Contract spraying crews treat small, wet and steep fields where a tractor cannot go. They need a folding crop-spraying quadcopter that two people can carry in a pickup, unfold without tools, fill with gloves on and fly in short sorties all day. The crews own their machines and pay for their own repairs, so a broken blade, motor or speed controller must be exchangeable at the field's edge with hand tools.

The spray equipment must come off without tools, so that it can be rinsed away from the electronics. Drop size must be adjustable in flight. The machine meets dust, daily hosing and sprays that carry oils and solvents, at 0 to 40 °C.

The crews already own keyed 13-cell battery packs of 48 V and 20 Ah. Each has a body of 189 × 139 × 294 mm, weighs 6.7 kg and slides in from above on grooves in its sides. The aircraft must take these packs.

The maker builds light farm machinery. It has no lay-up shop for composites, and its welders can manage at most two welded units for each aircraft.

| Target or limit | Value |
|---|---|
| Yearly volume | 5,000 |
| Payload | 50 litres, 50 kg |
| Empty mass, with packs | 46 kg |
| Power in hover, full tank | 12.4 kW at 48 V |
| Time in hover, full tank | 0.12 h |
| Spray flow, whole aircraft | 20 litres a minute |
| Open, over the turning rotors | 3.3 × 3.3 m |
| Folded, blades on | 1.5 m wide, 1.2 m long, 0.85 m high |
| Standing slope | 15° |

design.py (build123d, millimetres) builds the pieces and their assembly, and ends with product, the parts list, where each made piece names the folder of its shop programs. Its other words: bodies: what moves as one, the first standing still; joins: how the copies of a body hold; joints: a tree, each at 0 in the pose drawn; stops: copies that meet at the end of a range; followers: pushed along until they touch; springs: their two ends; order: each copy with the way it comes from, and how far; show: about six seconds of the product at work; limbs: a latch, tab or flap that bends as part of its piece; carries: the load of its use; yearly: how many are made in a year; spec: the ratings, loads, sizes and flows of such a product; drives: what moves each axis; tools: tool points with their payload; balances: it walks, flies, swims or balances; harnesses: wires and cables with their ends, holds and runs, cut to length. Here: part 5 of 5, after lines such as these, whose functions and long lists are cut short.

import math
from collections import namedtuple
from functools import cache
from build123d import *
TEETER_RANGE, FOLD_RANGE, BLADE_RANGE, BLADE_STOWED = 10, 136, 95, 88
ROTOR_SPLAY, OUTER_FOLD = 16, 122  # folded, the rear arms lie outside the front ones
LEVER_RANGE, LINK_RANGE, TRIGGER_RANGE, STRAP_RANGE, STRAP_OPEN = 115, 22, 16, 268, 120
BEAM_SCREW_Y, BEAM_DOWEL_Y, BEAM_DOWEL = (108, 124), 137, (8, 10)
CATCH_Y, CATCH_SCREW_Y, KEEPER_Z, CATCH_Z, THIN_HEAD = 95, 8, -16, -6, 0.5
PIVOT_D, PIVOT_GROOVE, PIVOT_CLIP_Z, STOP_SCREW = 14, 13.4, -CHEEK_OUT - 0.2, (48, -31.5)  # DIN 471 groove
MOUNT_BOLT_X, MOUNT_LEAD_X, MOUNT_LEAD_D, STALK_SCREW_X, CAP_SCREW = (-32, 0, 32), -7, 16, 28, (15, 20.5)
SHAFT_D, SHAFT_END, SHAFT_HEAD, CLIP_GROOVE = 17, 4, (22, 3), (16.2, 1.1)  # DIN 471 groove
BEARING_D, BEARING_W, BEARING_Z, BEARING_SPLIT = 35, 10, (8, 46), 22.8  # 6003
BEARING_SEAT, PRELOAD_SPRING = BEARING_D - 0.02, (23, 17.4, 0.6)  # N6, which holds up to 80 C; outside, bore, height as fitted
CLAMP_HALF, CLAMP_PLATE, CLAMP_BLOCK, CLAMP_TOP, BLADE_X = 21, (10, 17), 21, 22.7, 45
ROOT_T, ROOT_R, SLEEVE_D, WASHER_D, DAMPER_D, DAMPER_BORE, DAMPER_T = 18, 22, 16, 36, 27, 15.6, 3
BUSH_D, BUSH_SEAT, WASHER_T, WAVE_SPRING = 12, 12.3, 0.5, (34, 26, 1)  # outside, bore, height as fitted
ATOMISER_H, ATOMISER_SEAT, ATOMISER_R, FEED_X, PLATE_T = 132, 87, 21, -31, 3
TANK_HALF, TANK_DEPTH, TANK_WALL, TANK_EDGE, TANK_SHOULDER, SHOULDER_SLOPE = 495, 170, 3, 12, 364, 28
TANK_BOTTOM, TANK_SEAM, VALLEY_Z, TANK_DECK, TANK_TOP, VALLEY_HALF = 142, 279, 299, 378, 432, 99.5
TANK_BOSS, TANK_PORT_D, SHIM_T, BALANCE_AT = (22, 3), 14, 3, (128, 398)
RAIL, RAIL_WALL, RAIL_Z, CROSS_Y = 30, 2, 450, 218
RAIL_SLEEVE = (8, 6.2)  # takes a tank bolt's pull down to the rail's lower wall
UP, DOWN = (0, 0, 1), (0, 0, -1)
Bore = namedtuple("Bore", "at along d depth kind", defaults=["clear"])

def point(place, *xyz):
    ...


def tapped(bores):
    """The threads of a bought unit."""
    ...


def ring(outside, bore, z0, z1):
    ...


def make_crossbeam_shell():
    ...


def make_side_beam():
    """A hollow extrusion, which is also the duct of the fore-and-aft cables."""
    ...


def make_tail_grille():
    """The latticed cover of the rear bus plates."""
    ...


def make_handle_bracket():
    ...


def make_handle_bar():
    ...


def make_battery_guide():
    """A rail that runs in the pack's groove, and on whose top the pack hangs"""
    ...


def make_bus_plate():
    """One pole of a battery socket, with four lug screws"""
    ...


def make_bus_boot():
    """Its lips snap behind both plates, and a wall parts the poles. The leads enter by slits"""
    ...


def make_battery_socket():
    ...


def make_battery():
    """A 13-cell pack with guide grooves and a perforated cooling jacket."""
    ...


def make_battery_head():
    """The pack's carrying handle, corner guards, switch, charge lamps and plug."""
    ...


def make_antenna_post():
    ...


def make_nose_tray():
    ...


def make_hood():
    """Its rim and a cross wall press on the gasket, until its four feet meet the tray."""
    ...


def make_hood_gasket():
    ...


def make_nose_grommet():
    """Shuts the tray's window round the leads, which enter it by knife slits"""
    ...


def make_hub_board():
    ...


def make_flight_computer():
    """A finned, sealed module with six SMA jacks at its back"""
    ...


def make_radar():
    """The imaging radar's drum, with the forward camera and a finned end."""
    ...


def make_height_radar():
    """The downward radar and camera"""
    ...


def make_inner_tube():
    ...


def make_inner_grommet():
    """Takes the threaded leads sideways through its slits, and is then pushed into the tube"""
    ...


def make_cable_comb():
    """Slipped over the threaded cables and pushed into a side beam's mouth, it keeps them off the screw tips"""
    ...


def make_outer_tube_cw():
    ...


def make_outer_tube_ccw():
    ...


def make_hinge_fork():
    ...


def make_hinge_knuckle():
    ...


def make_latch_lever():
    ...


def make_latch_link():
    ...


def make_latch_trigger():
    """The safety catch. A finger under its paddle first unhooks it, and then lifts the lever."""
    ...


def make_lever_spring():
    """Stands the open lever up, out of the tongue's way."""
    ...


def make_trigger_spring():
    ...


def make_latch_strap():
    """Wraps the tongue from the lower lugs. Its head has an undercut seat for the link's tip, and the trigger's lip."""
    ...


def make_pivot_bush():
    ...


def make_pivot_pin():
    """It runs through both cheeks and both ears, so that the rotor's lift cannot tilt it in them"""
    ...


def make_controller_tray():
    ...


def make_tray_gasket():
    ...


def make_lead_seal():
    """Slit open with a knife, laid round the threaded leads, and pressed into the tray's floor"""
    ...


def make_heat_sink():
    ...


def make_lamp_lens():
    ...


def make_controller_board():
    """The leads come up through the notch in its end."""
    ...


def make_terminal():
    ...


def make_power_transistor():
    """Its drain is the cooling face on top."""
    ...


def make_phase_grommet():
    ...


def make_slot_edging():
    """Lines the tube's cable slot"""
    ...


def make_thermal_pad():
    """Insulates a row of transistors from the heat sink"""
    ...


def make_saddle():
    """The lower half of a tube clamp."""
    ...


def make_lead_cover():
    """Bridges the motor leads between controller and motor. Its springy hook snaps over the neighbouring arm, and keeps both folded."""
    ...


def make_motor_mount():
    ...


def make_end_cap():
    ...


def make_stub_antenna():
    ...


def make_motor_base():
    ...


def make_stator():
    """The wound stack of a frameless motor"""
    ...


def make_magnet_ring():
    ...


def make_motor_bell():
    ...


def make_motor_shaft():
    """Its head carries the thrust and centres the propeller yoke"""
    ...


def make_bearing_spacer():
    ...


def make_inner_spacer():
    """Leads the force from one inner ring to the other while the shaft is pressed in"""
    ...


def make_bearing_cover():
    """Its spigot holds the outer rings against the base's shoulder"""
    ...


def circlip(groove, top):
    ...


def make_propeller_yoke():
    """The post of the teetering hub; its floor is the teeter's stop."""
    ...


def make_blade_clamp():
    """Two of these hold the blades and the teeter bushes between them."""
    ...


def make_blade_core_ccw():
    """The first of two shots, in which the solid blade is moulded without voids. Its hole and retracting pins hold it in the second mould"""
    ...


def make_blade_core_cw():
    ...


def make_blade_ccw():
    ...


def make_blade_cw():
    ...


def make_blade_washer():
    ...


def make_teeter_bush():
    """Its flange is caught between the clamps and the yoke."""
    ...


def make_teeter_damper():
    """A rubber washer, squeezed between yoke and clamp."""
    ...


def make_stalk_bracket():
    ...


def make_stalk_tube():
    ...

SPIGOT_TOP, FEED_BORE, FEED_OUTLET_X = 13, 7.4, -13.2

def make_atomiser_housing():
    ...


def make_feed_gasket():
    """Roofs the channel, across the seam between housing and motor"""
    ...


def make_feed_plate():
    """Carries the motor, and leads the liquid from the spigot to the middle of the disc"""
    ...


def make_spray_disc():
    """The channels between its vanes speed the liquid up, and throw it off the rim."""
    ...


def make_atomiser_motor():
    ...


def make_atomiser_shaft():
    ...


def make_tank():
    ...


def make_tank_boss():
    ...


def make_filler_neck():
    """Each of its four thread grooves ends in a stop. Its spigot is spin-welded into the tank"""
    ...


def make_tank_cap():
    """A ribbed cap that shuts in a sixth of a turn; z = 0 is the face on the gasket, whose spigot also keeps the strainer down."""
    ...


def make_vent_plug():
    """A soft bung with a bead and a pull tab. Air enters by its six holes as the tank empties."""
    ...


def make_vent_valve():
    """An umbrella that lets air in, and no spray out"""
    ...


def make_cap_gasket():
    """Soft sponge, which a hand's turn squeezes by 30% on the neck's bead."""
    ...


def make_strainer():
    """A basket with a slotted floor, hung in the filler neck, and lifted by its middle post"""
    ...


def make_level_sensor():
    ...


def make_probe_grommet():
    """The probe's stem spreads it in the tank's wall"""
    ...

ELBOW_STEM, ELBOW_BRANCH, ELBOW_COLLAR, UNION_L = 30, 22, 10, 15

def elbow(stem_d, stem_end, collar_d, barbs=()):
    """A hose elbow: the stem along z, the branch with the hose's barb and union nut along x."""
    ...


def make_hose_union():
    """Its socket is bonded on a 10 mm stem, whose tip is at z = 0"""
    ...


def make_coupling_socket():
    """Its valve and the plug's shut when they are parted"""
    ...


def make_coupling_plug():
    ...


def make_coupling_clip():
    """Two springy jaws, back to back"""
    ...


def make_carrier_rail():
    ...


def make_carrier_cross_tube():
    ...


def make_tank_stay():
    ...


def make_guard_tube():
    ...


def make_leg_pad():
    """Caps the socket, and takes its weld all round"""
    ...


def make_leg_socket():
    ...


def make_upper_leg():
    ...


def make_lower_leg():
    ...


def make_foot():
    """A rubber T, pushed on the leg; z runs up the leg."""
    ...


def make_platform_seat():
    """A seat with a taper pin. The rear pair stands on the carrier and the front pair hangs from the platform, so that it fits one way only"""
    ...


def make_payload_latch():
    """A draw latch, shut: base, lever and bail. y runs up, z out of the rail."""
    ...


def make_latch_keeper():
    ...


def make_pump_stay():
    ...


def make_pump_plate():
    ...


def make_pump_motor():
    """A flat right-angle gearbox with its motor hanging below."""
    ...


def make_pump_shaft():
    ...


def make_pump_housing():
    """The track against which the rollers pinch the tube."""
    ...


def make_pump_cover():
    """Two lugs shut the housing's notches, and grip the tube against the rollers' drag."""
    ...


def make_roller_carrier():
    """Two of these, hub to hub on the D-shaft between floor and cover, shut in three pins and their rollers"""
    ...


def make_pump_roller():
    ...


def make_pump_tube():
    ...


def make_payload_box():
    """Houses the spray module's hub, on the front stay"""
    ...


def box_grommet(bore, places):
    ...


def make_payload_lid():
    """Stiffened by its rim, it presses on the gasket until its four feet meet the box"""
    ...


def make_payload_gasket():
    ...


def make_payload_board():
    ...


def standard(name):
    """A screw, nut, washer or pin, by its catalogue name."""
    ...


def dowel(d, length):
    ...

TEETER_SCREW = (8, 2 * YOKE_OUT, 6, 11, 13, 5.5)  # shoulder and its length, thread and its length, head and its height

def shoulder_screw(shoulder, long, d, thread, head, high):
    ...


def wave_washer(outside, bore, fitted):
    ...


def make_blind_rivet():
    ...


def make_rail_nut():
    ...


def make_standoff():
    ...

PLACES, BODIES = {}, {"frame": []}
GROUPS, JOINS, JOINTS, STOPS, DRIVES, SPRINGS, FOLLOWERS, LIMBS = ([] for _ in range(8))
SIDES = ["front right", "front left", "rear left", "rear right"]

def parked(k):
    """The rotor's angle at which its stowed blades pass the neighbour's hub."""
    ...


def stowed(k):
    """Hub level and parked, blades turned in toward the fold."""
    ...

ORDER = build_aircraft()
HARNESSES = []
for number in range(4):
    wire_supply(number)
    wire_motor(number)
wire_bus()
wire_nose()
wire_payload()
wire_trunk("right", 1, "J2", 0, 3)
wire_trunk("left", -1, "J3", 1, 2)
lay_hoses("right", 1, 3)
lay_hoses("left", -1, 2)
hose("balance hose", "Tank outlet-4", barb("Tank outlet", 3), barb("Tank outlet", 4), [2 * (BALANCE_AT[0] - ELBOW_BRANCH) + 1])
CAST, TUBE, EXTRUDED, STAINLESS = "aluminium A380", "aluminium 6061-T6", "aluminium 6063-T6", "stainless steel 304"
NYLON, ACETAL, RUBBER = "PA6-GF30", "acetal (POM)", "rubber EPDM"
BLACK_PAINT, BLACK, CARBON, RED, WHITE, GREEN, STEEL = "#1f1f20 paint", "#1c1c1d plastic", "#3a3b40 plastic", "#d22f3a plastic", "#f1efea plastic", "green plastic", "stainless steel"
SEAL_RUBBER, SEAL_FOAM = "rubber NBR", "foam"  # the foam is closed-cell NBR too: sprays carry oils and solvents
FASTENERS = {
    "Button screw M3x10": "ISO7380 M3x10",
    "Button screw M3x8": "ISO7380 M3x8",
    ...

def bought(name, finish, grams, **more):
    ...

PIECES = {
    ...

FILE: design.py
    "Level sensor": bought("hydrostatic level probe 5 V, 0 to 4 kPa at its tip, vented lead", WHITE, 35),
    "Probe grommet": bought("top-hat tank grommet 12x16", "black rubber", 2, material=SEAL_RUBBER),
    "Pivot bush": bought("flanged PTFE-lined bronze bush 14x16x7", "bronze", 4, material="bronze"),
    "Pivot pin": bought("headed pin 14x65 with circlip groove", STEEL, 86, material=STAINLESS),
    "Pivot clip": bought("circlip DIN 471 14x1", STEEL, 1, material=STAINLESS, flexible=True),
    "Strap pin": bought("coiled spring pin ISO 8750 4x26", STEEL, 2, material=STAINLESS),
    "Lever pin": bought("coiled spring pin ISO 8750 4x32", STEEL, 2, material=STAINLESS),
    "Link stop": bought("coiled spring pin ISO 8750 3x32", STEEL, 1, material=STAINLESS),
    "Beam dowel": bought("grooved pin ISO 8740 8x10", STEEL, 4, material=STAINLESS),
    "Rail nut": bought("knurled rivet nut M5, thin head", STEEL, 2, material=STAINLESS, set=True, threads=tapped([Bore((0, 0, THIN_HEAD), DOWN, 5, 9.5)])),
    "Roller bush": bought("oiled sintered bronze bush 5x8x16", "bronze", 3, material="sintered bronze"),
    "Pump elbow": bought("barbed elbow 10 mm with union nut for 12x9 hose", WHITE, 4, material="PA6"),
    "Vent valve": bought("umbrella valve 19 mm", RED, 1, material="silicone"),
    "Phase grommet": bought("split slot grommet 3x7", "black rubber", 3, material=RUBBER),
    "Entry grommet": bought("split slot grommet 1x4.5", "black rubber", 3, material=RUBBER),
    "Exit grommet": bought("split slot grommet 3x3", "black rubber", 3, material=RUBBER),
    "Lead bush": bought("sleeve grommet 14x16x11", "black rubber", 1, material=RUBBER),
    "Slot edging": bought("self-adhesive grommet edging", BLACK, 1, material="PA6"),
    "Payload latch": bought("adjustable draw latch, a toggle clip of 1 kN with safety catch", STEEL, 32, material=STAINLESS),
    "Latch keeper": bought("keeper for a draw latch", STEEL, 8, material=STAINLESS),
    **{piece: {"bought": name, "material": STAINLESS, "finish": STEEL} for piece, name in FASTENERS.items()},
}


def copies(piece, shape=None):
    shape = standard(FASTENERS[piece]) if shape is None else shape
    return [place * shape for place in PLACES[piece]]


if __name__ == "__main__":
    assembly = Compound(children=[
        *copies("Crossbeam shell", make_crossbeam_shell()),  # Crossbeam shell
        *copies("Side beam", make_side_beam()),  # Side beam
        *copies("Tail grille", make_tail_grille()),  # Tail grille
        *copies("Handle bracket", make_handle_bracket()),  # Handle bracket
        *copies("Handle bar", make_handle_bar()),  # Handle bar
        *copies("Battery guide", make_battery_guide()),  # Battery guide
        *copies("Bus plate", make_bus_plate()),  # Bus plate
        *copies("Bus boot", make_bus_boot()),  # Bus boot
        *copies("Nose tray", make_nose_tray()),  # Nose tray
        *copies("Hood", make_hood()),  # Hood
        *copies("Hood gasket", make_hood_gasket()),  # Hood gasket
        *copies("Nose grommet", make_nose_grommet()),  # Nose grommet
        *copies("Hub board", make_hub_board()),  # Hub board
        *copies("Inner tube", make_inner_tube()),  # Inner tube
        *copies("Inner grommet", make_inner_grommet()),  # Inner grommet
        *copies("Cable comb", make_cable_comb()),  # Cable comb
        *copies("Outer tube CW", make_outer_tube_cw()),  # Outer tube CW
        *copies("Outer tube CCW", make_outer_tube_ccw()),  # Outer tube CCW
        *copies("Hinge fork", make_hinge_fork()),  # Hinge fork
        *copies("Hinge knuckle", make_hinge_knuckle()),  # Hinge knuckle
        *copies("Latch lever", make_latch_lever()),  # Latch lever
        *copies("Latch link", make_latch_link()),  # Latch link
        *copies("Latch strap", make_latch_strap()),  # Latch strap
        *copies("Latch trigger", make_latch_trigger()),  # Latch trigger
        *copies("Lever spring", make_lever_spring()),  # Lever spring
        *copies("Trigger spring", make_trigger_spring()),  # Trigger spring
        *copies("Controller tray", make_controller_tray()),  # Controller tray
        *copies("Heat sink", make_heat_sink()),  # Heat sink
        *copies("Lamp lens", make_lamp_lens()),  # Lamp lens
        *copies("Tray gasket", make_tray_gasket()),  # Tray gasket
        *copies("Lead seal", make_lead_seal()),  # Lead seal
        *copies("Controller board", make_controller_board()),  # Controller board
        *copies("Saddle", make_saddle()),  # Saddle
        *copies("Lead cover", make_lead_cover()),  # Lead cover
        *copies("Motor mount", make_motor_mount()),  # Motor mount
        *copies("End cap", make_end_cap()),  # End cap
        *copies("Motor base", make_motor_base()),  # Motor base
        *copies("Motor bell", make_motor_bell()),  # Motor bell
        *copies("Motor shaft", make_motor_shaft()),  # Motor shaft
        *copies("Bearing spacer", make_bearing_spacer()),  # Bearing spacer
        *copies("Inner spacer", make_inner_spacer()),  # Inner spacer
        *copies("Bearing cover", make_bearing_cover()),  # Bearing cover
        *copies("Propeller yoke", make_propeller_yoke()),  # Propeller yoke
        *copies("Blade clamp", make_blade_clamp()),  # Blade clamp
        *copies("Blade CW", make_blade_cw()),  # Blade CW
        *copies("Blade CCW", make_blade_ccw()),  # Blade CCW
        *copies("Blade core CW", make_blade_core_cw()),  # Blade core CW
        *copies("Blade core CCW", make_blade_core_ccw()),  # Blade core CCW
        *copies("Blade washer", make_blade_washer()),  # Blade washer
        *copies("Teeter damper", make_teeter_damper()),  # Teeter damper
        *copies("Stalk bracket", make_stalk_bracket()),  # Stalk bracket
        *copies("Stalk tube", make_stalk_tube()),  # Stalk tube
        *copies("Atomiser housing", make_atomiser_housing()),  # Atomiser housing
        *copies("Feed plate", make_feed_plate()),  # Feed plate
        *copies("Feed gasket", make_feed_gasket()),  # Feed gasket
        *copies("Spray disc", make_spray_disc()),  # Spray disc
        *copies("Tank", make_tank()),  # Tank
        *copies("Filler neck", make_filler_neck()),  # Filler neck
        *copies("Tank cap", make_tank_cap()),  # Tank cap
        *copies("Vent plug", make_vent_plug()),  # Vent plug
        *copies("Cap gasket", make_cap_gasket()),  # Cap gasket
        *copies("Strainer", make_strainer()),  # Strainer
        *copies("Carrier rail", make_carrier_rail()),  # Carrier rail
        *copies("Carrier cross tube", make_carrier_cross_tube()),  # Carrier cross tube
        *copies("Tank stay", make_tank_stay()),  # Tank stay
        *copies("Pump stay", make_pump_stay()),  # Pump stay
        *copies("Guard tube", make_guard_tube()),  # Guard tube
        *copies("Leg pad", make_leg_pad()),  # Leg pad
        *copies("Leg socket", make_leg_socket()),  # Leg socket
        *copies("Upper leg", make_upper_leg()),  # Upper leg
        *copies("Lower leg", make_lower_leg()),  # Lower leg
        *copies("Foot", make_foot()),  # Foot
        *copies("Platform seat", make_platform_seat()),  # Platform seat
        *copies("Pump plate", make_pump_plate()),  # Pump plate
        *copies("Pump housing", make_pump_housing()),  # Pump housing
        *copies("Pump cover", make_pump_cover()),  # Pump cover
        *copies("Roller carrier", make_roller_carrier()),  # Roller carrier
        *copies("Pump roller", make_pump_roller()),  # Pump roller
        *copies("Payload box", make_payload_box()),  # Payload box
        *copies("Payload lid", make_payload_lid()),  # Payload lid
        *copies("Payload gasket", make_payload_gasket()),  # Payload gasket
        *copies("Payload board", make_payload_board()),  # Payload board
        *copies("Battery", make_battery()),  # Battery
        *copies("Battery head", make_battery_head()),  # Battery head
        *copies("Battery socket", make_battery_socket()),  # Battery socket
        *copies("Antenna post", make_antenna_post()),  # Antenna post
        *copies("Stub antenna", make_stub_antenna()),  # Stub antenna
        *copies("Flight computer", make_flight_computer()),  # Flight computer
        *copies("Radar", make_radar()),  # Radar
        *copies("Height radar", make_height_radar()),  # Height radar
        *copies("Stator", make_stator()),  # Stator
        *copies("Magnet ring", make_magnet_ring()),  # Magnet ring
        *copies("Bearing outer ring", ring(BEARING_D, BEARING_SPLIT + 0.4, 0, BEARING_W)),  # Bearing outer ring
        *copies("Bearing inner ring", ring(BEARING_SPLIT, SHAFT_D, 0, BEARING_W)),  # Bearing inner ring
        *copies("Circlip", circlip(CLIP_GROOVE[0], BEARING_Z[0])),  # Circlip
        *copies("Preload spring", wave_washer(*PRELOAD_SPRING)),  # Preload spring
        *copies("Power transistor", make_power_transistor()),  # Power transistor
        *copies("Thermal pad", make_thermal_pad()),  # Thermal pad
        *copies("Terminal", make_terminal()),  # Terminal
        *copies("Sealing screw", standard("ISO4762 M3x8")),  # Sealing screw
        *copies("Teeter screw", shoulder_screw(*TEETER_SCREW)),  # Teeter screw
        *copies("Teeter bush", make_teeter_bush()),  # Teeter bush
        *copies("Blade sleeve", ring(SLEEVE_D, 8.1, -CLAMP_PLATE[0], CLAMP_PLATE[0])),  # Blade sleeve
        *copies("Blade spring", wave_washer(*WAVE_SPRING)),  # Blade spring
        *copies("Blind rivet", make_blind_rivet()),  # Blind rivet
        *copies("Tank boss", make_tank_boss()),  # Tank boss
        *copies("Tank shim", ring(20, 6.4, 0, SHIM_T)),  # Tank shim
        *copies("Rail sleeve", ring(*RAIL_SLEEVE, RAIL_WALL - RAIL, 0)),  # Rail sleeve
        *copies("Standoff", make_standoff()),  # Standoff
        *copies("Atomiser motor", make_atomiser_motor()),  # Atomiser motor
        *copies("Atomiser shaft", make_atomiser_shaft()),  # Atomiser shaft
        *copies("Pump motor", make_pump_motor()),  # Pump motor
        *copies("Pump shaft", make_pump_shaft()),  # Pump shaft
        *copies("Pump tube", make_pump_tube()),  # Pump tube
        *copies("Hose elbow", elbow(10, ELBOW_STEM, 13.6)),  # Hose elbow
        *copies("Tank outlet", elbow(14, ELBOW_COLLAR + TANK_WALL, 24)),  # Tank outlet
        *copies("Hose union", make_hose_union()),  # Hose union
        *copies("Coupling socket", make_coupling_socket()),  # Coupling socket
        *copies("Coupling plug", make_coupling_plug()),  # Coupling plug
        *copies("Coupling clip", make_coupling_clip()),  # Coupling clip
        *copies("Level sensor", make_level_sensor()),  # Level sensor
        *copies("Probe grommet", make_probe_grommet()),  # Probe grommet
        *copies("Pivot bush", make_pivot_bush()),  # Pivot bush
        *copies("Pivot pin", make_pivot_pin()),  # Pivot pin
        *copies("Pivot clip", circlip(PIVOT_GROOVE, PIVOT_CLIP_Z)),  # Pivot clip
        *copies("Strap pin", dowel(4, 26)),  # Strap pin
        *copies("Lever pin", dowel(4, 32)),  # Lever pin
        *copies("Link stop", dowel(3, 32)),  # Link stop

        *copies("Beam dowel", dowel(*BEAM_DOWEL)),  # Beam dowel
        *copies("Rail nut", make_rail_nut()),  # Rail nut
        *copies("Roller bush", ring(8, 5.04, -8, 8)),  # Roller bush
        *copies("Pump elbow", elbow(10, ELBOW_STEM, 13.6, (12, 17))),  # Pump elbow
        *copies("Vent valve", make_vent_valve()),  # Vent valve
        *copies("Phase grommet", make_phase_grommet()),  # Phase grommet
        *copies("Entry grommet", box_grommet(4.4, [0])),  # Entry grommet
        *copies("Exit grommet", box_grommet(2.8, [-1, 0, 1])),  # Exit grommet
        *copies("Lead bush", ring(MOUNT_LEAD_D + 0.4, MOUNT_LEAD_D - 2, 0, 11)),  # Lead bush
        *copies("Slot edging", make_slot_edging()),  # Slot edging
        *copies("Payload latch", make_payload_latch()),  # Payload latch
        *copies("Latch keeper", make_latch_keeper()),  # Latch keeper
        *copies("Button screw M3x10"),  # Button screw M3x10
        *copies("Button screw M3x8"),  # Button screw M3x8
        *copies("Button screw M4x12"),  # Button screw M4x12
        *copies("Button screw M4x8"),  # Button screw M4x8
        *copies("Button screw M5x10"),  # Button screw M5x10
        *copies("Button screw M5x12"),  # Button screw M5x12
        *copies("Button screw M5x40"),  # Button screw M5x40
        *copies("Button screw M5x45"),  # Button screw M5x45
        *copies("Button screw M5x8"),  # Button screw M5x8
        *copies("Button screw M6x30"),  # Button screw M6x30
        *copies("Button screw M6x35"),  # Button screw M6x35
        *copies("Button screw M6x40"),  # Button screw M6x40
        *copies("Cap screw M3x10"),  # Cap screw M3x10
        *copies("Cap screw M3x8"),  # Cap screw M3x8
        *copies("Cap screw M4x10"),  # Cap screw M4x10
        *copies("Cap screw M4x20"),  # Cap screw M4x20
        *copies("Cap screw M4x40"),  # Cap screw M4x40
        *copies("Cap screw M5x10"),  # Cap screw M5x10
        *copies("Cap screw M5x12"),  # Cap screw M5x12
        *copies("Cap screw M5x16"),  # Cap screw M5x16
        *copies("Cap screw M5x20"),  # Cap screw M5x20
        *copies("Cap screw M5x30"),  # Cap screw M5x30
        *copies("Cap screw M5x55"),  # Cap screw M5x55
        *copies("Cap screw M6x16"),  # Cap screw M6x16
        *copies("Cap screw M6x80"),  # Cap screw M6x80
        *copies("Cap screw M6x95"),  # Cap screw M6x95
        *copies("Cap screw M8x45"),  # Cap screw M8x45
        *copies("Lock nut M4"),  # Lock nut M4
        *copies("Lock nut M5"),  # Lock nut M5
        *copies("Lock nut M6"),  # Lock nut M6
        *copies("Lock nut M8"),  # Lock nut M8
        *copies("Tapping screw 2.9x9.5"),  # Tapping screw 2.9x9.5
        *copies("Tapping screw 3.5x16"),  # Tapping screw 3.5x16
        *copies("Washer M6"),  # Washer M6
        *copies("Lug screw"),  # Lug screw
        *copies("Stop screw"),  # Stop screw
        *copies("Roller pin"),  # Roller pin
    ])


def spraying(turns):
    return {**{f"{side} rotor": 360 * turns + parked(k) for k, side in enumerate(SIDES)}, **{f"{side} atomiser": 480 * turns for side in SIDES[2:]},
            "right pump": 240 * turns, "left pump": 240 * turns}


def on_arms(joint, value, sides=SIDES):
    return {f"{side} {joint}": value for side in sides}


def stowing(word):
    return {joint: value for k in range(4) for joint, value in stowed(k).items() if word in joint}


SHOW = [{"move": stowing("teeter"), "seconds": 0.3},
        {"move": spraying(3), "seconds": 2.6, "steady": True},
        {"move": {**stowing("blade"), **on_arms("trigger", TRIGGER_RANGE)}, "seconds": 0.6},
        {"move": on_arms("lever", LEVER_RANGE), "seconds": 0.4},
        {"move": on_arms("strap", STRAP_OPEN), "seconds": 0.3},
        {"move": on_arms("fold", FOLD_RANGE, SIDES[:2]), "seconds": 1.1},
        {"move": on_arms("fold", OUTER_FOLD, SIDES[2:]), "seconds": 1}]

# Tank to outlet, and spigot to disc; pumps and hoses lie between. The spray is water with chemicals
FLOWS = [*({"of": "water", "bar": 0.03, "in": [0, 0, TANK_SEAM], "out": point(outlet, ELBOW_BRANCH - 1, 0, 0), "bore": 7} for outlet in PLACES["Tank outlet"][:2]),
         *({"of": "water", "bar": 0.3, "in": point(head, FEED_X, 0, SPIGOT_TOP - 1), "out": point(head, FEED_OUTLET_X, 0, -7.5), "bore": 5} for head in PLACES["Feed plate"])]

product = {
    "name": "Folding crop-spraying quadcopter, 50 litres",
    "yearly": 5000,
    "pieces": PIECES,
    "bodies": BODIES,
    "joins": JOINS,
    "joints": JOINTS,
    "stops": STOPS,
    "springs": SPRINGS,
    "followers": FOLLOWERS,
    "limbs": LIMBS,
    "drives": DRIVES,
    "harnesses": HARNESSES,
    "order": ORDER,
    "balances": True,  # in flight; on the ground it stands on its feet
    "tools": [{"on": "Tank-1", "at": [0, 0, TANK_SEAM], "payload_kg": 50}],
    "carries": [{"on": ["Tank-1"], "newtons": 490}],
    "show": SHOW,
    "spec": {"grams": 46000, "volts": 48, "watts": 12400, "run_hours": 0.12, "flows": FLOWS},  # mass empty; power and time in hover with a full tank
}
